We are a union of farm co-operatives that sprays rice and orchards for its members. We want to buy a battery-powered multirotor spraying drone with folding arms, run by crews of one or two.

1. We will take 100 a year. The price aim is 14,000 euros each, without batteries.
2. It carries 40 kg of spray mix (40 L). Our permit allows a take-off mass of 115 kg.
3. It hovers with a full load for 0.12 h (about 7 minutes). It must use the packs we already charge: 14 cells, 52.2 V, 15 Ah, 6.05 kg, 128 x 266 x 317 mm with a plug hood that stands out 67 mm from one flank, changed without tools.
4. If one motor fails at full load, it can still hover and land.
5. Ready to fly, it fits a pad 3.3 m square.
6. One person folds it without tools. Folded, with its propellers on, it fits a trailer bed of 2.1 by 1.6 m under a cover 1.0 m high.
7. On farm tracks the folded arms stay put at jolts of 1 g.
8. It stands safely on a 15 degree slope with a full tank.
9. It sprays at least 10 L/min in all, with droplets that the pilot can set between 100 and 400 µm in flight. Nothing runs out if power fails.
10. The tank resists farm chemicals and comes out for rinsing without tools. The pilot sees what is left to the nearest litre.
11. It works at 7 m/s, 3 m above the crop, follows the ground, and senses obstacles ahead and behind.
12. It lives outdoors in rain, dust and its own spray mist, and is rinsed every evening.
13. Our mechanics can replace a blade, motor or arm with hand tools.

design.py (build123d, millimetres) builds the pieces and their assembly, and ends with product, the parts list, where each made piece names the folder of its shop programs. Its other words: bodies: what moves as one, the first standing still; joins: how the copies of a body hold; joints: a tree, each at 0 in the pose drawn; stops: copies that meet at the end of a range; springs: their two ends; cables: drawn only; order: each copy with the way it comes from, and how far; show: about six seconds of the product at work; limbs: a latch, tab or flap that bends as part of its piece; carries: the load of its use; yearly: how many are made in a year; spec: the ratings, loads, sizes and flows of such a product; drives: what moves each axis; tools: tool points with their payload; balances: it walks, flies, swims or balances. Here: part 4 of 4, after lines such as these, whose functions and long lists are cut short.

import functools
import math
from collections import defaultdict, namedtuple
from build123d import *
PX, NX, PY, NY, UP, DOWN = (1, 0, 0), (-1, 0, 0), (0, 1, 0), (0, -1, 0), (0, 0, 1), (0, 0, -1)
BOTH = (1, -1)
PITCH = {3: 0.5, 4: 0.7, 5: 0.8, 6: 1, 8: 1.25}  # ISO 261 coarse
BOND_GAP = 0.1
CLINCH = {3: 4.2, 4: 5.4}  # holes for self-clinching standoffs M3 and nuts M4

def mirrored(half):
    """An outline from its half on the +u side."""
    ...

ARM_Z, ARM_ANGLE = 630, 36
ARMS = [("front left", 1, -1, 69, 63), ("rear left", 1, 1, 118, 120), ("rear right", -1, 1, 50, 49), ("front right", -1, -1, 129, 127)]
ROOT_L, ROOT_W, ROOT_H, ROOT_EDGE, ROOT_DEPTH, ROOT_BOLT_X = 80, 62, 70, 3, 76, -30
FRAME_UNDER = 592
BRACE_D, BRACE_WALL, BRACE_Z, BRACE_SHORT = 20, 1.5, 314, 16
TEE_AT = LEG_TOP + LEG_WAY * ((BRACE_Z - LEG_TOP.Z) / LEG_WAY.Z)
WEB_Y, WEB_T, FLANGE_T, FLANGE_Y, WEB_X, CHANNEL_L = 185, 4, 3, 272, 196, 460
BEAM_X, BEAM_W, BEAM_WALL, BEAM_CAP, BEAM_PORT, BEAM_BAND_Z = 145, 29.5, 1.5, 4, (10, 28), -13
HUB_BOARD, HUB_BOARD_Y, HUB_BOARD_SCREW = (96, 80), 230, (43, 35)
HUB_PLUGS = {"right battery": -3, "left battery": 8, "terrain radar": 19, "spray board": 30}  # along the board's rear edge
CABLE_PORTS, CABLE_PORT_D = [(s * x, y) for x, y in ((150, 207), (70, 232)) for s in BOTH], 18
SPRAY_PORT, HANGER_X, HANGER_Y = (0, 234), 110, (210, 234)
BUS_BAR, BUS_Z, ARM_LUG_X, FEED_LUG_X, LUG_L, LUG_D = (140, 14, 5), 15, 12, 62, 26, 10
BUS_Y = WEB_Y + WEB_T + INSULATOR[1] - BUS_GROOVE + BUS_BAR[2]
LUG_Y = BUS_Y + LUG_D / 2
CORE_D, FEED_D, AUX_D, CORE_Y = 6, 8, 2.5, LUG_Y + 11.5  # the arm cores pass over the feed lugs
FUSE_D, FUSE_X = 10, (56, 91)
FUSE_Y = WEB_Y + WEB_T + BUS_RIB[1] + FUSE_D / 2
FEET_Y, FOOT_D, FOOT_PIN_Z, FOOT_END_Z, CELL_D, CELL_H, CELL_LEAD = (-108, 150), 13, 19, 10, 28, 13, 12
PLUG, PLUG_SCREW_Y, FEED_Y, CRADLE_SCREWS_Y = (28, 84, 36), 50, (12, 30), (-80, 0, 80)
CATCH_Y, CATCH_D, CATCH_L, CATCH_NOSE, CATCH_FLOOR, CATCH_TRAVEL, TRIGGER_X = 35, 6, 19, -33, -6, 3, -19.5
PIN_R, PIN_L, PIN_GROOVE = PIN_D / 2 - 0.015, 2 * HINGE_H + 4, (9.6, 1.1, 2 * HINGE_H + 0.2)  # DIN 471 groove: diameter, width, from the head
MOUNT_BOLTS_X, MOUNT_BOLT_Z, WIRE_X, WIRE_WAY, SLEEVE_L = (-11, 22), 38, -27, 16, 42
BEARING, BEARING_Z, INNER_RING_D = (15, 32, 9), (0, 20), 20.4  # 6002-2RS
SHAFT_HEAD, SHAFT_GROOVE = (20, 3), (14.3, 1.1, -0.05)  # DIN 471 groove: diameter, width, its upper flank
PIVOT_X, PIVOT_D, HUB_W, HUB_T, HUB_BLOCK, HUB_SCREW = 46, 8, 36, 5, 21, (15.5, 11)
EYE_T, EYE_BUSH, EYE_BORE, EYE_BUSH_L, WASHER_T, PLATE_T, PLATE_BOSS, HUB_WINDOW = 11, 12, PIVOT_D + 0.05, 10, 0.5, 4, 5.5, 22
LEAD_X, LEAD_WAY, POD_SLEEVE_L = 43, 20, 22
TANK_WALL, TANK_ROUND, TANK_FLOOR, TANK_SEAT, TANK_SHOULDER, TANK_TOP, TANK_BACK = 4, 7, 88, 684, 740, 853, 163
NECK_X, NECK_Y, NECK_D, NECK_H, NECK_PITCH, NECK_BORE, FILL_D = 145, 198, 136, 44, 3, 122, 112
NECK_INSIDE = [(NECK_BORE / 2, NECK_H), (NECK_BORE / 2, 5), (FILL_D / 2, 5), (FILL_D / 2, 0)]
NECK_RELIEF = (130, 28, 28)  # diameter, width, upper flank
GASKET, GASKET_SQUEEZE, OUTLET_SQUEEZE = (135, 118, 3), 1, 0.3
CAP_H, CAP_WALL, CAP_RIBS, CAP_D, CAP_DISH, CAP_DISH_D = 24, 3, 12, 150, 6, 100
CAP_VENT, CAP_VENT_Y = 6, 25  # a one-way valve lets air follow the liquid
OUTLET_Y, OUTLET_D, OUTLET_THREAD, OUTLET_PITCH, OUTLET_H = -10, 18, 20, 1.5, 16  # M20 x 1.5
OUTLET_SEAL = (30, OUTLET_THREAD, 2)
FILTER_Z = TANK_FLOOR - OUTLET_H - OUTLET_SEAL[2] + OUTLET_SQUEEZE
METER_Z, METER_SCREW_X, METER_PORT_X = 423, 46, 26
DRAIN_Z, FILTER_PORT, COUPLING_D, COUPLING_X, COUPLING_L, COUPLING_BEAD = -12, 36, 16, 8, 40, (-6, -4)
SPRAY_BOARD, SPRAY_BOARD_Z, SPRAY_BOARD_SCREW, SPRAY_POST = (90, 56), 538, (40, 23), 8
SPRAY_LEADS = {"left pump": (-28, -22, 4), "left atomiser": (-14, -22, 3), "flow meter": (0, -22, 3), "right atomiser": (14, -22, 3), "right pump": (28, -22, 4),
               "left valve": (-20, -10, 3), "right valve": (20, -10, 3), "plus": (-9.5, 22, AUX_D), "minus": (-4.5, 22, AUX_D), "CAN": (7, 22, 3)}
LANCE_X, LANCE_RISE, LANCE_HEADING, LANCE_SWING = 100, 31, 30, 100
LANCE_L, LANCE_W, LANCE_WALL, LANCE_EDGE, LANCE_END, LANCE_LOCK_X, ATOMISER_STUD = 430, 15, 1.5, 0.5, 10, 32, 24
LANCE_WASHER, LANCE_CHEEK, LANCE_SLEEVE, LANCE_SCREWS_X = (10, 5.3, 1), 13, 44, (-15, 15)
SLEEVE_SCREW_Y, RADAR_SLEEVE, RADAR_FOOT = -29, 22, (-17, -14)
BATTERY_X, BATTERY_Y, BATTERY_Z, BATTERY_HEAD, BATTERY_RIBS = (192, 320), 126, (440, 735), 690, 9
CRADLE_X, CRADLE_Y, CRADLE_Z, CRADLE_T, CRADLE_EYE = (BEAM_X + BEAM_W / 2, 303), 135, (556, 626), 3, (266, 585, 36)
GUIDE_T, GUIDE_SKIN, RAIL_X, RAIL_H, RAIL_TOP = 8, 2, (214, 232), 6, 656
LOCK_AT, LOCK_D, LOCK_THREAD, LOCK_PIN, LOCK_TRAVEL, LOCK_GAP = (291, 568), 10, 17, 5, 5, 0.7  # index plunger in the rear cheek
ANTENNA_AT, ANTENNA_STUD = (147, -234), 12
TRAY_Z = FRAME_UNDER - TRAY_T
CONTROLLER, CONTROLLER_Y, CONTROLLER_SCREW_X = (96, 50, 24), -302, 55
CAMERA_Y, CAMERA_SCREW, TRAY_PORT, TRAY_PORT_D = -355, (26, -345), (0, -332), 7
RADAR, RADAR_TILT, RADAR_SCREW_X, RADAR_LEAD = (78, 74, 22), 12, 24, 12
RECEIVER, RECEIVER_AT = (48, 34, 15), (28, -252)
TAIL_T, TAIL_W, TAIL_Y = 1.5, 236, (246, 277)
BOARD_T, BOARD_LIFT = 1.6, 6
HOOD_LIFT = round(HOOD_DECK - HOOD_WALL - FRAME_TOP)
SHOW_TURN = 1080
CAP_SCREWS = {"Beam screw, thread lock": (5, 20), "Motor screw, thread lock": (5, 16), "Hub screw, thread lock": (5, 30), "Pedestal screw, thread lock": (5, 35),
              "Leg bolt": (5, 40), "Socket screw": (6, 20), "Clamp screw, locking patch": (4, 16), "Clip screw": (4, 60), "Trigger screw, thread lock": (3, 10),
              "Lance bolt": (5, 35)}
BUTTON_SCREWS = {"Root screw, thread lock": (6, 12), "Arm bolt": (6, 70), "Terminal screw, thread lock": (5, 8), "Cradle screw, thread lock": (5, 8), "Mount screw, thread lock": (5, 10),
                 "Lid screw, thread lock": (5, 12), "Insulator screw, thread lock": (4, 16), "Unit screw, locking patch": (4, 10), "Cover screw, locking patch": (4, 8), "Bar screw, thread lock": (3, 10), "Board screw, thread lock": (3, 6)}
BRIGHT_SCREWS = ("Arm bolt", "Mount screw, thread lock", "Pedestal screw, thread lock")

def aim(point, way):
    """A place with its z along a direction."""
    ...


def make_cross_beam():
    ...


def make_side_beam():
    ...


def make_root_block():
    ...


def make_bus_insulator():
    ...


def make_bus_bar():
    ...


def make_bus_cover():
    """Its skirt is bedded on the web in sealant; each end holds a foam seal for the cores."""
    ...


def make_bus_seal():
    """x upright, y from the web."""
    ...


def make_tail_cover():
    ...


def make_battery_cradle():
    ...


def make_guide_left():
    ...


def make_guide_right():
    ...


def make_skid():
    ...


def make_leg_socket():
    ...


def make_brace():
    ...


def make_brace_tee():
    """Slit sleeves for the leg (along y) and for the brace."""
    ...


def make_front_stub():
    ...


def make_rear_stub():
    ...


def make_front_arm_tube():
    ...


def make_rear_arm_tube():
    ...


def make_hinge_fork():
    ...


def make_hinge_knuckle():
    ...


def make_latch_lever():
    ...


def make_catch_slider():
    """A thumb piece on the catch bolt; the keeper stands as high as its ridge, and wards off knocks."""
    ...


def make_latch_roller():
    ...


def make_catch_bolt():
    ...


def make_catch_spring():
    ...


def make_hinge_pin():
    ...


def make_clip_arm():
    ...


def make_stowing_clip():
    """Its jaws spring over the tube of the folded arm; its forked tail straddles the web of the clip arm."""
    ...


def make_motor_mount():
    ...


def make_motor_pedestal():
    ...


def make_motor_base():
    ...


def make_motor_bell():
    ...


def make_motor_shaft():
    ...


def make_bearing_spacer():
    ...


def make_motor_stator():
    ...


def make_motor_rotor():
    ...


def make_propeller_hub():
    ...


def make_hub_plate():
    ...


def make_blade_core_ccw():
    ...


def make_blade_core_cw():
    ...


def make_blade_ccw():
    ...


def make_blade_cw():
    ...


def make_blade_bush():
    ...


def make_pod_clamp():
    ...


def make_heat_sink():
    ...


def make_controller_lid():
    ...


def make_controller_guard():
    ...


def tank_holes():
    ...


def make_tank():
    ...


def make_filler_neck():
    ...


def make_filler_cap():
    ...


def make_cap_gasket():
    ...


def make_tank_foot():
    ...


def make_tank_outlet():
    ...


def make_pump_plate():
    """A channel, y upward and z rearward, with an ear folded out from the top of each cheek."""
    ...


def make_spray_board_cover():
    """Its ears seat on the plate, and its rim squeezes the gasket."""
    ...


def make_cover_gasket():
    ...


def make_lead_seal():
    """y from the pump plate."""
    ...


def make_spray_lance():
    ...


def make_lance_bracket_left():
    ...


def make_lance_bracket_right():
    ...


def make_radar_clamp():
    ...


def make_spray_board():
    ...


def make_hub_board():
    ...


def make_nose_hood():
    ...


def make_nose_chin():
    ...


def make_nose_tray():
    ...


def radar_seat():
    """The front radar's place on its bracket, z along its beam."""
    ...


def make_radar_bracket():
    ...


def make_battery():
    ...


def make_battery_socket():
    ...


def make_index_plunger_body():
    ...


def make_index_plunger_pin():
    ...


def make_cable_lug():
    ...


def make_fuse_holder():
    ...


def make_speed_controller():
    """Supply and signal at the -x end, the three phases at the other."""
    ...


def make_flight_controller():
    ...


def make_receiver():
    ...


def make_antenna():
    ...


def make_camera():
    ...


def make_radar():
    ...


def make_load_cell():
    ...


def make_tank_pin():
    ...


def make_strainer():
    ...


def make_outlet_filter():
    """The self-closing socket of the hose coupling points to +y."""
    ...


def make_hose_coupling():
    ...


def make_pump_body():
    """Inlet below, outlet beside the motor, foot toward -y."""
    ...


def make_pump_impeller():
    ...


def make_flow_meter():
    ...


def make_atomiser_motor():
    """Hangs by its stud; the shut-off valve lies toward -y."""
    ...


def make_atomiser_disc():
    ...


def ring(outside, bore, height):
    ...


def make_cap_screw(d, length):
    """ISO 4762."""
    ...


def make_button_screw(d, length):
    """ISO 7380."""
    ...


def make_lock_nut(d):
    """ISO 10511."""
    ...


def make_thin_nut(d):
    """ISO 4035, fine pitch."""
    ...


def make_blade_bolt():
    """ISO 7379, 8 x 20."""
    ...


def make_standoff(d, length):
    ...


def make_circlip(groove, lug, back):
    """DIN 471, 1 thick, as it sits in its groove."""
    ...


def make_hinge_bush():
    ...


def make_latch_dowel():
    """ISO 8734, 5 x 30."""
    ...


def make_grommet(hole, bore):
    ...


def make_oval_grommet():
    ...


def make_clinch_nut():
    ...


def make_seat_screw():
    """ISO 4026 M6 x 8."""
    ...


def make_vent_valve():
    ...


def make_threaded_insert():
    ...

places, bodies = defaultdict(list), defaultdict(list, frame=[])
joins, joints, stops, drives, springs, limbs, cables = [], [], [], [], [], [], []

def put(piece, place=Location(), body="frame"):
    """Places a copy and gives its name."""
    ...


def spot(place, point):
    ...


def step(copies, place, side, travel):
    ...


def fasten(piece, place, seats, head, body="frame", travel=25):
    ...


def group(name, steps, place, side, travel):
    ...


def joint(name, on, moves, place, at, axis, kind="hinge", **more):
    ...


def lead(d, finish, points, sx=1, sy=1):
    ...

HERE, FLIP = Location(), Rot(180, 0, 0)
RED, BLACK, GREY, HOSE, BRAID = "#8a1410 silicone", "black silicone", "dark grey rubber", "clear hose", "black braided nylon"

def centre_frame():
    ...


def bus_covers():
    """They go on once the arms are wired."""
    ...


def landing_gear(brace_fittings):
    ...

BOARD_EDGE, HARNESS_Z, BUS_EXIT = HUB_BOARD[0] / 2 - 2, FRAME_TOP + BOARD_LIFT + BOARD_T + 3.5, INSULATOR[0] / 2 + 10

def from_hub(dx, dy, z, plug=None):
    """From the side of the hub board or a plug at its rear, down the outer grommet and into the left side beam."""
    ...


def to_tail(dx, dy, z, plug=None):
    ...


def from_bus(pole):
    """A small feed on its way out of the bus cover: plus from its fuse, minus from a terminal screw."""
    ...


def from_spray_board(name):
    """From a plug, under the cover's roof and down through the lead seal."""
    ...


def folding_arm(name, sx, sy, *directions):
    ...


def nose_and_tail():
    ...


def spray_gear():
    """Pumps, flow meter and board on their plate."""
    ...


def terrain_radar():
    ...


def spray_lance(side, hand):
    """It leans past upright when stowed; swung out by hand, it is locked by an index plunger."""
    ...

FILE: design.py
def drop_in_tank():
    """With its hose coupling and its four pins drawn, it lifts straight out."""
    tank = put("Tank")
    necks = [aim(hole.at, -Vector(hole.along)) for hole in tank_holes()[:2]]
    seats = [(side * BEAM_X, y) for side in BOTH for y in FEET_Y]
    fittings = [*[step(put("Filler neck", neck), neck, UP, 40) for neck in necks], step([put("Tank foot", Pos(*p, TANK_SEAT) * FLIP) for p in seats], HERE, DOWN, 20),
                fasten("Tank outlet", HERE, [(0, OUTLET_Y, TANK_FLOOR)], DOWN)]
    joins.extend([copy, tank, "weld"] for fitting in fittings for copy in fitting["put"])  # spin-welded; the feet in a jig of the frame's pattern, then drilled in it
    drain, coupling = put("Outlet filter", Pos(0, OUTLET_Y, FILTER_Z)), put("Hose coupling", Pos(0, OUTLET_Y + FILTER_PORT, FILTER_Z + DRAIN_Z))
    joins.append([coupling, drain, "snap"])  # a thumb latch
    unit = [{"put": [tank]}, *fittings, fasten("Outlet seal", HERE, [(0, OUTLET_Y, TANK_FLOOR - OUTLET_H)], DOWN), step(drain, HERE, DOWN, 20)]
    for k, neck in enumerate(necks):
        cap = neck * Pos(0, 0, NECK_H + GASKET[2] - GASKET_SQUEEZE + CAP_WALL - CAP_H) * Rot(0, 0, 120)
        unit += [step(put("Strainer", neck * Pos(0, 0, NECK_INSIDE[1][1])), neck, UP, 120), step(put("Cap gasket", neck * Pos(0, 0, NECK_H)), neck, UP, 20),
                 step(put("Filler cap", cap), neck, UP, 40), fasten("Vent valve", cap, [(0, CAP_VENT_Y, CAP_H - CAP_DISH)], UP)]
        joins.extend([[f"Strainer-{k + 1}", f"Filler neck-{k + 1}", "rests"], [f"Vent valve-{k + 1}", f"Filler cap-{k + 1}", "snap"]])
    cells = fasten("Load cell", HERE, [(*p, ARM_Z + ROOT_H / 2) for p in seats], UP)
    joins.extend([cell, f"Side beam-{1 + k // 2}", "glue"] for k, cell in enumerate(cells["put"]))
    pins = [fasten("Tank pin", HERE, [(side * CRADLE_X[0], y, ARM_Z + FOOT_PIN_Z) for y in FEET_Y], (side, 0, 0), travel=40) for side in BOTH]
    joins.extend([pin, f"Side beam-{k + 1}", "snap"] for k in range(2) for pin in pins[k]["put"])  # balls that a button frees
    return [cells, *group("tank", unit, HERE, UP, 760), *pins, step(coupling, HERE, PY, 160)]


def battery_pack(name, number):
    """It slides down its guides onto the socket, and comes out once the plunger is drawn."""
    flank = Rot(0, 0, 180 * (number - 1))
    pack, plunger = put("Battery", flank, name), f"Index plunger pin-{number}"
    joint(name, "frame", name, flank, (sum(RAIL_X) / 2, 0, ARM_Z), UP, "slide", range=[0, RAIL_TOP - BATTERY_Z[0]], comes_out=True,
          after={name + " lock": LOCK_TRAVEL}, holds_by=[plunger, pack])
    stops.append({"joint": name, "at": 0, "between": [pack, f"Guide left-{number}"]})
    return step(pack, HERE, UP, 460) | {"aside": {plunger: [0, LOCK_TRAVEL, 0]}}


def frame_harness():
    top = ARM_Z + ROOT_H / 2
    for sx in BOTH:
        for sy in BOTH:  # each battery feeds both pairs of bus bars, and each small feed has its fuse at the bar
            x, lug = BEAM_X - 2.5, FEED_LUG_X + LUG_L
            lead(FEED_D, RED, [(x, FEED_Y[0], top), (x, FEED_Y[0], ARM_Z - 13), (x, LUG_Y, ARM_Z - 13), (lug, LUG_Y, ARM_Z - BUS_Z)], sx, sy)
            lead(FEED_D, BLACK, [(x, FEED_Y[1], top), (x, FEED_Y[1], ARM_Z + 4), (x, WEB_Y - 18, ARM_Z + 4), (x, LUG_Y, ARM_Z + BUS_Z), (lug, LUG_Y, ARM_Z + BUS_Z)], sx, sy)
            lead(AUX_D, RED, [(ARM_LUG_X, BUS_Y + 3.5, ARM_Z - BUS_Z + 5), (ARM_LUG_X, FUSE_Y, ARM_Z), (FUSE_X[0], FUSE_Y, ARM_Z)], sx, sy)
        battery = sx * HUB_PLUGS["left battery" if sx > 0 else "right battery"]
        for y, dx, dy, z, plug in ((FEET_Y[0] - CELL_LEAD, 3.5, -3, 10, None), (FEET_Y[1] - CELL_LEAD, -1, -5, 3, None), (0, -4.5, -2, 6.5, battery)):  # load cells and battery
            lead(2.5, GREY, [*from_hub(dx, dy, z, plug), (BEAM_X + 5, y - 28, ARM_Z + z), (BEAM_X, y, ARM_Z + 12), (BEAM_X, y, top)], sx)


def nose_harness():
    port_x, port_y = CABLE_PORTS[2]
    board_front, controller_top, box_top = 2 - HUB_BOARD_Y - HUB_BOARD[1] / 2, FRAME_UNDER + CONTROLLER[2], FRAME_UNDER + FLANGE_T + RECEIVER[2]
    board, antenna = (BOARD_EDGE, 2 - port_y), (ANTENNA_AT[0] - ANTENNA_STUD / 2, ANTENNA_AT[1])
    for side, finish in zip(BOTH, (RED, BLACK)):
        # radio and RTK receiver each have a lead to the hub, and a coaxial one to each antenna
        for d, start, dx, dy, box in ((3, board, -3, 4, (RECEIVER_AT[0] + 8, 0)), (2.5, antenna, 5, 0, (RECEIVER_AT[0] + 16, 0)), (2.5, antenna, 0.5, 5, (8 - RECEIVER_AT[0], 4 * side))):
            x, y, end = port_x + dx, -port_y - dy, (box[0], RECEIVER_AT[1] + box[1])
            lead(d, BLACK, [(*start, HARNESS_Z), (x, y, HARNESS_Z), (x, y, box_top + 12 + box[1] / 2), (*end, box_top + 12 + box[1] / 2), (*end, box_top)], side)
        x = port_x - 1.5 + 1.5 * side
        lead(AUX_D, finish, [*from_bus(side), (x, port_y, ARM_Z), (x, port_y, HARNESS_Z), (BOARD_EDGE, port_y - 18 - 2.5 * side, HARNESS_Z)], 1, -1)
        standby = (CONTROLLER[0] / 2 - 12 + 2 * side, -CONTROLLER_Y - 17)
        lead(AUX_D, finish, [*from_bus(side), (*standby, ARM_Z), (*standby, controller_top)], -1, -1)
        lead(4, GREY, [(12, board_front, HARNESS_Z), (12, CONTROLLER_Y + 17, HARNESS_Z), (12, CONTROLLER_Y + 17, controller_top)], side)
    lead(3, BLACK, [(28, board_front, HARNESS_Z), (28, -310, HARNESS_Z), (20, -322, controller_top + 6), (20, CAMERA_Y + 17, controller_top + 6)])
    x, y = RECEIVER_AT[0], RECEIVER_AT[1] - 10
    lead(3, GREY, [(x, CAMERA_Y + 17, controller_top + 5), (x, y, controller_top + 5), (x, y, box_top)])  # by Ethernet to the radio
    radar = spot(Pos(0, 0, TRAY_Z) * radar_seat(), (0, RADAR[1] / 2, 7))
    lead(3, BLACK, [(-28, board_front, HARNESS_Z), (-28, -300, HARNESS_Z), (*TRAY_PORT, controller_top + 22), (*TRAY_PORT, TRAY_Z - 6), radar])


def tail_harness():
    """Plus, minus and CAN go from the left to the spray board, and from the right to the terrain radar."""
    round_cover = [(BUS_EXIT + 10, WEB_Y + 24, ARM_Z - 5), (BUS_EXIT - 2, CORE_Y + 25, ARM_Z - 4)]
    lead(3, BLACK, [*to_tail(-4.5, 3, -7), *[(x + 3, y + 3, z + 3) for x, y, z in round_cover], (0, TAIL_Y[0] + 6, ARM_Z), (0, TAIL_Y[1], ARM_Z)], -1)
    can = [to_tail(-1, 1, -12, side * HUB_PLUGS[name]) + round_cover for side, name in zip(BOTH, ("spray board", "terrain radar"))]
    for name, finish, (left, right), x in (("plus", RED, [from_bus(1)] * 2, 3.5), ("minus", BLACK, [from_bus(-1)] * 2, 0), ("CAN", GREY, can, -3.5)):
        d, plug, y = SPRAY_LEADS[name][2], from_spray_board(name)[::-1], SPRAY_PORT[1]
        drip_loop = (plug[0][0], y + 2, plug[0][2])
        lead(d, finish, [*left, (x, y - 2, ARM_Z), (x, y - 2, FRAME_UNDER - 12), drip_loop, *plug])
        behind, radar = TEE_AT.Y - RADAR[1] / 2, BRACE_Z + RADAR_FOOT[0] - 7
        lead(d, finish, [*right, (x, y + 3, ARM_Z), (x, y + 3, FRAME_UNDER - 12), (x, behind - 50, METER_Z + 30), (x, behind - 20, radar), (x, behind, radar)], -1)


spin, stow, folded, nozzles = {}, {}, defaultdict(dict), {}
order = centre_frame()
roots, outer_arms, propellers = (sum(parts, []) for parts in zip(*(folding_arm(*arm) for arm in ARMS)))
brackets, lances = (sum(parts, []) for parts in zip(spray_lance(1, "left"), spray_lance(-1, "right")))
order += roots + spray_gear() + landing_gear(terrain_radar() + brackets) + outer_arms + bus_covers() + nose_and_tail() + lances + drop_in_tank() + propellers
order += [battery_pack("left battery", 1), battery_pack("right battery", 2)]
frame_harness()
nose_harness()
tail_harness()


# ======== Pieces ========
def made(name, material, finish, threads=(), **more):
    return name, {"folder": name.lower().replace(" ", "_"), "material": material, "finish": finish, **({"threads": threads} if threads else {}), **more}


def bought(name, what, finish, material, grams, **more):
    return name, {"bought": what, "finish": finish, "material": material, "grams": grams, **more}


def stainless(name, standard, finish="stainless steel"):
    return name, {"bought": standard, "material": "stainless steel A2", "finish": finish}


def thread(male, d, pitch, start, end):
    return {"male": male, "d": d, "pitch": pitch, "from": start, "to": end}


ALLOY, HARD_ALLOY, SHEET, PROFILE = "aluminium 6061-T6", "aluminium 7075-T6", "aluminium 5052-H32", "aluminium 6063-T6"
STAINLESS, SHAFT_STEEL, GLASS_NYLON, SPONGE = "stainless steel 303", "stainless steel 420", "PA6-GF30", "foam"  # closed-cell EPDM
ANODISED, NYLON, WHITE, BLUE = "#26262a anodised aluminium", "#242426 plastic", "#e6e6ea plastic", "#8fa6c8 paint"
MOTOR_SET = "frameless brushless outrunner motor set 122 x 22, 24 slots, 28 magnets, 48 KV, 52 V 4000 W, 15 N m, sensorless"
PUMP = "self-priming side-channel pump, magnetic drive, brushless motor with driver, 52 V 100 W, 12 L/min, 2 m suction lift"
ATOMISER = "centrifugal atomiser, brushless motor with driver, 52 V 60 W, with normally shut solenoid valve 52 V 8 W"
PLUNGER = "index plunger M10x1, pin 5, travel 5, with rest position"
PIECES = dict([
    *[made(name, ALLOY, ANODISED) for name in ("Cross beam", "Root block", "Front stub", "Rear stub", "Hinge fork", "Hinge knuckle", "Latch lever", "Motor mount",
                                               "Motor pedestal", "Motor base", "Motor bell", "Bearing spacer", "Pod clamp", "Leg socket", "Brace", "Spray lance", "Skid")],
    *[made(name, SHEET, ANODISED) for name in ("Battery cradle", "Nose tray", "Radar bracket", "Tail cover", "Pump plate")],
    *[made(name, PROFILE, ANODISED) for name in ("Side beam", "Heat sink")],
    *[made(name, HARD_ALLOY, ANODISED) for name in ("Propeller hub", "Hub plate")],
    *[made(name, SHAFT_STEEL, "stainless steel") for name in ("Motor shaft", "Hinge pin", "Latch roller")],
    made("Catch bolt", STAINLESS, "stainless steel"),
    made("Catch spring", "stainless steel 304", "stainless steel"),
    *[made(name, GLASS_NYLON, "#3a3c44 plastic") for name in ("Blade core CCW", "Blade core CW", "Blade CCW", "Blade CW")],
    *[made(name, GLASS_NYLON, NYLON) for name in ("Controller lid", "Controller guard")],
    *[made(name, "PA12", NYLON) for name in ("Brace tee", "Spray board cover", "Bus cover", "Catch slider", "Lance bracket left", "Lance bracket right", "Radar clamp")],
    *[made(name, "acetal (POM)", "black plastic") for name in ("Guide left", "Guide right")],
    made("Stowing clip", "PBT-GF30", NYLON),
    made("Clip arm", GLASS_NYLON, NYLON),
    made("Bus insulator", "PBT-GF30 V0", "black plastic"),
    made("Bus bar", "copper", "tin"),
    *[made(name, "HDPE", WHITE) for name in ("Tank", "Tank foot")],
    made("Tank outlet", "HDPE", WHITE, [thread(False, OUTLET_THREAD, OUTLET_PITCH, [0, 0, 0], [0, 0, OUTLET_H])]),
    made("Filler neck", "HDPE", WHITE, [thread(True, NECK_D, NECK_PITCH, [0, 0, NECK_RELIEF[2]], [0, 0, NECK_H])]),
    made("Filler cap", "PP", "black plastic", [thread(False, NECK_D, NECK_PITCH, [0, 0, 0], [0, 0, CAP_H - CAP_WALL])]),
    *[made(name, SPONGE, "black rubber") for name in ("Cap gasket", "Cover gasket", "Lead seal", "Bus seal")],
    made("Nose hood", "PC-ABS", BLUE),
    made("Nose chin", "PA12", BLUE),
    *[made(name, "FR4", "green") for name in ("Hub board", "Spray board")],  # lacquered against spray after test
    bought("Front arm tube", "roll-wrapped carbon tube 45 x 41 x 621, drilled to order", "#2a2c30 plastic", "carbon fibre epoxy", 255),
    bought("Rear arm tube", "roll-wrapped carbon tube 45 x 41 x 494, drilled to order", "#2a2c30 plastic", "carbon fibre epoxy", 200),
    bought("Motor stator", MOTOR_SET, "copper", "electrical steel and resin-coated copper", 700),
    bought("Motor rotor", MOTOR_SET, "nickel", "nickel-plated steel and NdFeB", 290),
    bought("Speed controller", "potted sensorless speed controller 14S, 52 V, supply limited to 80 A, phases 150 A peak, PWM input, screw terminals", "black plastic", "potted FR4", 130),
    bought("Battery", "smart lithium battery 14S, 52.2 V 15 Ah, 25 C, with protection (BMS), thermistor, fuse, switch and CAN", "#85837f plastic", "PC-ABS case", 6050),
    bought("Battery socket", "finger-safe battery socket 60 V 400 A, four sunk power contacts and four signal contacts", "black plastic", "PA6-GF30 V0", 110),
    bought("Index plunger body", PLUNGER, "stainless steel", "stainless steel", 10, threads=[thread(True, LOCK_D, 1, [0, 0, -1], [0, 0, -LOCK_THREAD])]),
    bought("Index plunger pin", PLUNGER, "black plastic", "stainless steel pin with a PA6 knob", 10),
    bought("Cable lug", "tinned tube cable lug 16 mm2, M5", "tin", "copper", 9),
    bought("Fuse holder", "sealed in-line holder with a 58 V mini blade fuse, 20 A for the spray gear, 5 A for the others", "black rubber", "PVC", 7),
    bought("Flight controller", "flight controller 12 V 5 W, standby input to 60 V, 8 PWM outputs, two isolated CAN ports, inertial unit and barometer", "aluminium", "aluminium", 150),
    bought("Radio", "control and video radio link 2.4 GHz, 12 V 3 W, two antenna ports, serial port and Ethernet", "black plastic", "ABS", 35),
    bought("RTK receiver", "RTK satellite receiver 12 V 2 W, heading from two antennas, CAN", "black plastic", "ABS", 35),
    bought("Antenna", "combination antenna, GNSS L1 and L2 and 2.4 GHz, two leads, 46 x 48, stud M12 x 1", BLUE, "ASA", 35, threads=[thread(True, ANTENNA_STUD, 1, [0, 0, 0], [0, 0, -14])]),
    bought("Camera", "FPV camera 12 V 3 W with two lamps, Ethernet", "black plastic", "ASA", 80,
           threads=[thread(False, 4, PITCH[4], [x, y - CAMERA_Y, 0], [x, y - CAMERA_Y, 8]) for x, y in mirrored([CAMERA_SCREW])]),
    *[bought(name, what, "black plastic", "ASA", 100, threads=[thread(False, 4, PITCH[4], [side * RADAR_SCREW_X, 0, 0], [side * RADAR_SCREW_X, 0, 9]) for side in BOTH])
      for name, what in (("Radar", "obstacle radar 24 GHz, 12 V 2 W, 1 to 50 m, CAN"), ("Terrain radar", "terrain radar 24 GHz, 52 V 2 W, 0.3 to 30 m, CAN"))],
    bought("Load cell", "ring load cell 50 kg, 28 x 16 x 13, CAN", "aluminium", "anodised aluminium", 18),
    bought("Tank pin", "ball lock pin 5 x 30, T handle, stainless, 10 kN double shear", "stainless steel", "stainless steel 304", 12.6),
    bought("Strainer", "filler basket strainer 110, 50 mesh", "white plastic", "PP", 32),
    bought("Outlet filter", "tank outlet filter with drain cap, M20 x 1.5, and self-closing coupling socket", "black plastic", "PP", 40,
           threads=[thread(True, OUTLET_THREAD, OUTLET_PITCH, [0, 0, 0], [0, 0, 12])]),
    bought("Hose coupling", "dry-break coupling plug 16 mm with two 12 mm push fittings", "black plastic", "PP", 14),
    bought("Pump body", PUMP, "black plastic", "PP-GF30", 260),
    bought("Pump impeller", PUMP, "white plastic", "PP-GF30", 30),
    bought("Flow meter", "two-channel electromagnetic flow meter 52 V 2 W, 12 mm push fittings", "black plastic", "PP-GF30", 150),
    bought("Atomiser motor", ATOMISER, "black plastic", "PP-GF30", 190, threads=[thread(True, 6, PITCH[6], [0, 0, 0], [0, 0, ATOMISER_STUD])]),
    bought("Atomiser disc", ATOMISER, "black plastic", "PP-GF30", 25),
    bought("Hinge bush", "flanged composite bush 10 x 12 x 9, flange 18", "tin-plated steel", "mild steel strip with sintered bronze and PTFE lining", 3.4),
    bought("Blade bolt", "shoulder screw 8 x 20, M6, ISO 7379, 12.9", "zinc flake", "alloy steel 12.9", 15, threads=[thread(True, 6, 1, [0, 0, -2.6], [0, 0, -11])]),
    bought("Blade washer", "PTFE friction washer 8.2 x 34 x 0.5", "black plastic", "PTFE", 0.95),
    bought("Blade bush", "plain bush 8 x 12 x 10, ISO 4379", "bronze", "phosphor bronze", 5.4),
    ("Lance washer", {"bought": "NYLON M5"}),
    bought("Shaft circlip", "shaft circlip DIN 471 15 x 1, groove 14.3 x 1.1", "stainless steel", "stainless spring steel", 0.7, flexible=True),
    bought("Pin circlip", "shaft circlip DIN 471 10 x 1, groove 9.6 x 1.1", "stainless steel", "stainless spring steel", 0.4, flexible=True),
    bought("Grommet", "rubber grommet 15 x 18, panel 3", "black rubber", "rubber EPDM", 1),
    bought("Tray grommet", "rubber grommet 4 x 7, panel 3", "black rubber", "rubber EPDM", 0.3),
    bought("Oval grommet", "oval rubber grommet 42 x 18, panel 8", "black rubber", "rubber EPDM", 1.1),
    bought("Grommet sleeve", "silicone rubber sleeve 14.5 x 15.9, cut 42 long", "black rubber", "silicone", 1.6),
    bought("Pod grommet", "silicone rubber sleeve 18.5 x 19.9, cut 22 long", "black rubber", "silicone", 1.1),
    bought("Vent valve", "snap-in duckbill valve for a 6 mm hole, panel 3, opens at 0.5 kPa", "black rubber", "silicone", 0.4),
    bought("Outlet seal", "flat rubber seal 20 x 30 x 2", "black rubber", "rubber FKM", 1.5),
    bought("Blind grommet", "blind rubber grommet 18, panel 3", "black rubber", "rubber EPDM", 1.5),
    *[(name, {"bought": "sealed ball bearing 6002-2RS C3, 15 x 32 x 9", "material": "bearing steel 100Cr6", "finish": "steel"}) for name in ("Bearing outer ring", "Bearing inner ring")],
    *[stainless(f"Lock nut M{d}", f"ISO10511 M{d}") for d in (4, 5, 6)],
    stainless("Antenna nut", "ISO4035 M12x1"),
    bought("Latch dowel", "hardened dowel pin 5 m6 x 30, stainless C1, ISO 8734", "stainless steel", "hardened stainless steel, 50 HRC", 4.6),
    ("Seat screw, thread lock", {"bought": "ISO4026 M6x8", "material": "hardened steel 45H", "finish": "zinc flake"}),
    ("Threaded insert", {"bought": "INSERT M5x8"}),
    stainless("Clinch nut", "CLINCH M4"),
    stainless("Clinch standoff", "STANDOFF M3x8"),
    stainless("Plunger nut", "ISO4035 M10x1"),
    *[bought(name, f"male-female hexagon standoff M{d} x {length} + {2 * d}, stainless", "stainless steel", "stainless steel", grams,
             threads=[thread(True, d, PITCH[d], [0, 0, 0], [0, 0, -2 * d]), thread(False, d, PITCH[d], [0, 0, length], [0, 0, max(1, length - 9)])])
      for name, d, length, grams in (("Board standoff", 3, BOARD_LIFT, 1.3), ("Hood standoff", 4, HOOD_LIFT, 6.5))],
    *[stainless(name, f"ISO4762 M{d}x{length}", "stainless steel" if name in BRIGHT_SCREWS else "blackened steel") for name, (d, length) in CAP_SCREWS.items()],
    *[stainless(name, f"ISO7380 M{d}x{length}", "stainless steel" if name in BRIGHT_SCREWS else "blackened steel") for name, (d, length) in BUTTON_SCREWS.items()],
])


def copies(name, piece):
    return [place * piece for place in places[name]]


def screws(name):
    return copies(name, make_cap_screw(*CAP_SCREWS[name]) if name in CAP_SCREWS else make_button_screw(*BUTTON_SCREWS[name]))


if __name__ == "__main__":
    assembly = Compound(children=[
        *copies("Cross beam", make_cross_beam()),  # Cross beam
        *copies("Root block", make_root_block()),  # Root block
        *copies("Front stub", make_front_stub()),  # Front stub
        *copies("Rear stub", make_rear_stub()),  # Rear stub
        *copies("Hinge fork", make_hinge_fork()),  # Hinge fork
        *copies("Hinge knuckle", make_hinge_knuckle()),  # Hinge knuckle
        *copies("Latch lever", make_latch_lever()),  # Latch lever
        *copies("Motor mount", make_motor_mount()),  # Motor mount
        *copies("Motor pedestal", make_motor_pedestal()),  # Motor pedestal
        *copies("Motor base", make_motor_base()),  # Motor base
        *copies("Motor bell", make_motor_bell()),  # Motor bell
        *copies("Pod clamp", make_pod_clamp()),  # Pod clamp
        *copies("Leg socket", make_leg_socket()),  # Leg socket
        *copies("Brace", make_brace()),  # Brace
        *copies("Spray lance", make_spray_lance()),  # Spray lance
        *copies("Skid", make_skid()),  # Skid
        *copies("Battery cradle", make_battery_cradle()),  # Battery cradle
        *copies("Nose tray", make_nose_tray()),  # Nose tray
        *copies("Radar bracket", make_radar_bracket()),  # Radar bracket
        *copies("Tail cover", make_tail_cover()),  # Tail cover
        *copies("Pump plate", make_pump_plate()),  # Pump plate
        *copies("Side beam", make_side_beam()),  # Side beam
        *copies("Heat sink", make_heat_sink()),  # Heat sink
        *copies("Propeller hub", make_propeller_hub()),  # Propeller hub
        *copies("Hub plate", make_hub_plate()),  # Hub plate
        *copies("Motor shaft", make_motor_shaft()),  # Motor shaft
        *copies("Hinge pin", make_hinge_pin()),  # Hinge pin
        *copies("Latch roller", make_latch_roller()),  # Latch roller
        *copies("Catch bolt", make_catch_bolt()),  # Catch bolt
        *copies("Bearing spacer", make_bearing_spacer()),  # Bearing spacer
        *copies("Catch spring", make_catch_spring()),  # Catch spring
        *copies("Blade core CCW", make_blade_core_ccw()),  # Blade core CCW
        *copies("Blade core CW", make_blade_core_cw()),  # Blade core CW
        *copies("Blade CCW", make_blade_ccw()),  # Blade CCW
        *copies("Blade CW", make_blade_cw()),  # Blade CW
        *copies("Controller lid", make_controller_lid()),  # Controller lid
        *copies("Controller guard", make_controller_guard()),  # Controller guard
        *copies("Brace tee", make_brace_tee()),  # Brace tee
        *copies("Spray board cover", make_spray_board_cover()),  # Spray board cover
        *copies("Bus cover", make_bus_cover()),  # Bus cover
        *copies("Catch slider", make_catch_slider()),  # Catch slider
        *copies("Lance bracket left", make_lance_bracket_left()),  # Lance bracket left
        *copies("Lance bracket right", make_lance_bracket_right()),  # Lance bracket right
        *copies("Radar clamp", make_radar_clamp()),  # Radar clamp
        *copies("Stowing clip", make_stowing_clip()),  # Stowing clip
        *copies("Guide left", make_guide_left()),  # Guide left
        *copies("Guide right", make_guide_right()),  # Guide right
        *copies("Clip arm", make_clip_arm()),  # Clip arm
        *copies("Bus insulator", make_bus_insulator()),  # Bus insulator
        *copies("Bus bar", make_bus_bar()),  # Bus bar
        *copies("Tank", make_tank()),  # Tank
        *copies("Tank foot", make_tank_foot()),  # Tank foot
        *copies("Tank outlet", make_tank_outlet()),  # Tank outlet
        *copies("Filler neck", make_filler_neck()),  # Filler neck
        *copies("Filler cap", make_filler_cap()),  # Filler cap
        *copies("Cap gasket", make_cap_gasket()),  # Cap gasket
        *copies("Cover gasket", make_cover_gasket()),  # Cover gasket
        *copies("Lead seal", make_lead_seal()),  # Lead seal
        *copies("Bus seal", make_bus_seal()),  # Bus seal
        *copies("Nose hood", make_nose_hood()),  # Nose hood
        *copies("Nose chin", make_nose_chin()),  # Nose chin
        *copies("Hub board", make_hub_board()),  # Hub board
        *copies("Spray board", make_spray_board()),  # Spray board
        *copies("Front arm tube", make_front_arm_tube()),  # Front arm tube
        *copies("Rear arm tube", make_rear_arm_tube()),  # Rear arm tube
        *copies("Motor stator", make_motor_stator()),  # Motor stator
        *copies("Motor rotor", make_motor_rotor()),  # Motor rotor
        *copies("Speed controller", make_speed_controller()),  # Speed controller
        *copies("Battery", make_battery()),  # Battery
        *copies("Battery socket", make_battery_socket()),  # Battery socket
        *copies("Index plunger body", make_index_plunger_body()),  # Index plunger body
        *copies("Index plunger pin", make_index_plunger_pin()),  # Index plunger pin
        *copies("Cable lug", make_cable_lug()),  # Cable lug
        *copies("Fuse holder", make_fuse_holder()),  # Fuse holder
        *copies("Flight controller", make_flight_controller()),  # Flight controller
        *copies("Radio", make_receiver()),  # Radio
        *copies("RTK receiver", make_receiver()),  # RTK receiver
        *copies("Antenna", make_antenna()),  # Antenna
        *copies("Camera", make_camera()),  # Camera
        *copies("Radar", make_radar()),  # Radar
        *copies("Terrain radar", make_radar()),  # Terrain radar

        *copies("Load cell", make_load_cell()),  # Load cell
        *copies("Tank pin", make_tank_pin()),  # Tank pin
        *copies("Strainer", make_strainer()),  # Strainer
        *copies("Outlet filter", make_outlet_filter()),  # Outlet filter
        *copies("Hose coupling", make_hose_coupling()),  # Hose coupling
        *copies("Pump body", make_pump_body()),  # Pump body
        *copies("Pump impeller", make_pump_impeller()),  # Pump impeller
        *copies("Flow meter", make_flow_meter()),  # Flow meter
        *copies("Atomiser motor", make_atomiser_motor()),  # Atomiser motor
        *copies("Atomiser disc", make_atomiser_disc()),  # Atomiser disc
        *copies("Hinge bush", make_hinge_bush()),  # Hinge bush
        *copies("Blade bolt", make_blade_bolt()),  # Blade bolt
        *copies("Blade washer", ring(HUB_W - 2, PIVOT_D + 0.2, WASHER_T)),  # Blade washer
        *copies("Blade bush", make_blade_bush()),  # Blade bush
        *copies("Lance washer", ring(*LANCE_WASHER)),  # Lance washer
        *copies("Shaft circlip", make_circlip(SHAFT_GROOVE[0], 3.6, 2.2)),  # Shaft circlip
        *copies("Pin circlip", make_circlip(PIN_GROOVE[0], 3.3, 1.8)),  # Pin circlip
        *copies("Grommet", make_grommet(CABLE_PORT_D, 15)),  # Grommet
        *copies("Tray grommet", make_grommet(TRAY_PORT_D, 4)),  # Tray grommet
        *copies("Oval grommet", make_oval_grommet()),  # Oval grommet
        *copies("Grommet sleeve", ring(WIRE_WAY - BOND_GAP, 14.5, SLEEVE_L)),  # Grommet sleeve
        *copies("Pod grommet", ring(LEAD_WAY - BOND_GAP, 18.5, POD_SLEEVE_L)),  # Pod grommet
        *copies("Vent valve", make_vent_valve()),  # Vent valve
        *copies("Outlet seal", ring(*OUTLET_SEAL)),  # Outlet seal
        *copies("Blind grommet", make_grommet(CABLE_PORT_D, 0)),  # Blind grommet
        *copies("Bearing outer ring", ring(BEARING[1], INNER_RING_D + 0.6, BEARING[2])),  # Bearing outer ring
        *copies("Bearing inner ring", ring(INNER_RING_D, BEARING[0], BEARING[2])),  # Bearing inner ring
        *copies("Lock nut M4", make_lock_nut(4)),  # Lock nut M4
        *copies("Lock nut M5", make_lock_nut(5)),  # Lock nut M5
        *copies("Lock nut M6", make_lock_nut(6)),  # Lock nut M6
        *copies("Antenna nut", make_thin_nut(ANTENNA_STUD)),  # Antenna nut
        *copies("Latch dowel", make_latch_dowel()),  # Latch dowel
        *copies("Seat screw, thread lock", make_seat_screw()),  # Seat screw, thread lock
        *copies("Threaded insert", make_threaded_insert()),  # Threaded insert
        *copies("Clinch nut", make_clinch_nut()),  # Clinch nut
        *copies("Clinch standoff", ring(CLINCH[3], 3, SPRAY_POST)),  # Clinch standoff
        *copies("Plunger nut", make_thin_nut(LOCK_D)),  # Plunger nut
        *copies("Board standoff", make_standoff(3, BOARD_LIFT)),  # Board standoff
        *copies("Hood standoff", make_standoff(4, HOOD_LIFT)),  # Hood standoff
        *screws("Beam screw, thread lock"),  # Beam screw, thread lock
        *screws("Motor screw, thread lock"),  # Motor screw, thread lock
        *screws("Hub screw, thread lock"),  # Hub screw, thread lock
        *screws("Pedestal screw, thread lock"),  # Pedestal screw, thread lock
        *screws("Leg bolt"),  # Leg bolt
        *screws("Socket screw"),  # Socket screw
        *screws("Clamp screw, locking patch"),  # Clamp screw, locking patch
        *screws("Clip screw"),  # Clip screw
        *screws("Trigger screw, thread lock"),  # Trigger screw, thread lock
        *screws("Lance bolt"),  # Lance bolt
        *screws("Root screw, thread lock"),  # Root screw, thread lock
        *screws("Arm bolt"),  # Arm bolt
        *screws("Terminal screw, thread lock"),  # Terminal screw, thread lock
        *screws("Cradle screw, thread lock"),  # Cradle screw, thread lock
        *screws("Mount screw, thread lock"),  # Mount screw, thread lock
        *screws("Lid screw, thread lock"),  # Lid screw, thread lock
        *screws("Insulator screw, thread lock"),  # Insulator screw, thread lock
        *screws("Unit screw, locking patch"),  # Unit screw, locking patch
        *screws("Cover screw, locking patch"),  # Cover screw, locking patch
        *screws("Bar screw, thread lock"),  # Bar screw, thread lock
        *screws("Board screw, thread lock"),  # Board screw, thread lock
    ])

product = {
    "name": "Coaxial eight-rotor agricultural spraying drone",
    "yearly": 100,
    "pieces": PIECES,
    "bodies": dict(bodies),
    "joins": joins,
    "joints": joints,
    "stops": stops,
    "springs": springs,
    "limbs": limbs,
    "drives": drives,
    "balances": True,
    "tools": [{"on": "Tank-1", "at": [0, 0, TANK_FLOOR], "payload_kg": 40}],
    "carries": [{"on": ["Tank-1"], "newtons": 392}],
    # 52 V rail: two 15 Ah batteries in parallel, each with its own switch and fuse; 230 A in loaded hover, 640 A for seconds.
    #   Each socket feeds the front and the rear bus bars by 16 mm2 cores inside its side beam.
    #   Rotor motors (8): bus bar, two 8 mm2 cores through stub, hinge and tube, speed controller, three 8 mm2 phases, stator.
    #   A controller draws 80 A at most; the 110 A of peak torque flow in the phases alone, while a rotor speeds up from under 1,500 rpm.
    #   No brakes or encoders: the controllers read the windings. Each has a PWM core of its own in the arm's throttle lead.
    #   Four 1.5 mm2 feeds, fused at the bars: hub board, standby input of the flight controller, terrain radar, and spray board (7 A, 13 A peak).
    #   Pumps (2 A), atomisers (1.2 A), valves (0.15 A, MOSFET outputs) and flow meter: each by its own lead from the spray board.
    # 12 V rails: four converters of 0.5 A on the hub board, each behind its own fuse. Flight controller (5 W); radio (3 W);
    #   RTK receiver and front radar (4 W); camera, rear radar and load cells (5.4 W).
    # Signals: CAN A joins RTK receiver, obstacle radars and both batteries; CAN B, isolated from it, spray gear, load cells and terrain radar.
    #   Both run at 250 kbit/s. The radio has a serial line to the flight controller and Ethernet from the camera.
    # Stop: a radio command disarms the motors, the battery switches cut all power, and the valves shut without it.
    "cables": cables,
    "order": order,
    "show": [
        {"move": {lance + " lock": LOCK_TRAVEL for lance in nozzles}, "seconds": 0.1},
        {"move": {lance: LANCE_SWING for lance in nozzles}, "seconds": 0.6},
        {"move": {lance + " lock": 0 for lance in nozzles}, "seconds": 0.1},
        {"move": {name: sense * SHOW_TURN for name, sense in spin.items()}, "seconds": 2.3, "steady": True},
        {"move": {arm[0] + " catch": CATCH_TRAVEL for arm in ARMS} | {lance + " lock": LOCK_TRAVEL for lance in nozzles}, "seconds": 0.2},
        {"move": stow | {lance: 0 for lance in nozzles}, "seconds": 0.8},
        {"move": folded["Front"], "seconds": 0.9},
        {"move": folded["Rear"], "seconds": 0.9},
        {"move": {jaw["name"]: 0 for jaw in limbs}, "seconds": 0.2},
    ],
    # on a fresh charge the rotors reach 2,200 rpm and lift 1.8 kN, at 52 V 2,000 rpm and 1.5 kN. The valves of the flows lie inside the bought atomisers.
    "spec": {"grams": 52000, "volts": 52, "watts": 12000, "run_hours": 0.12, "use": "outdoor, wet", "rpm": 1600,
             "flows": [{"of": "water", "in": [0, OUTLET_Y, TANK_FLOOR + 1], "out": nozzle, "bore": 5} for nozzle in nozzles.values()]},
}
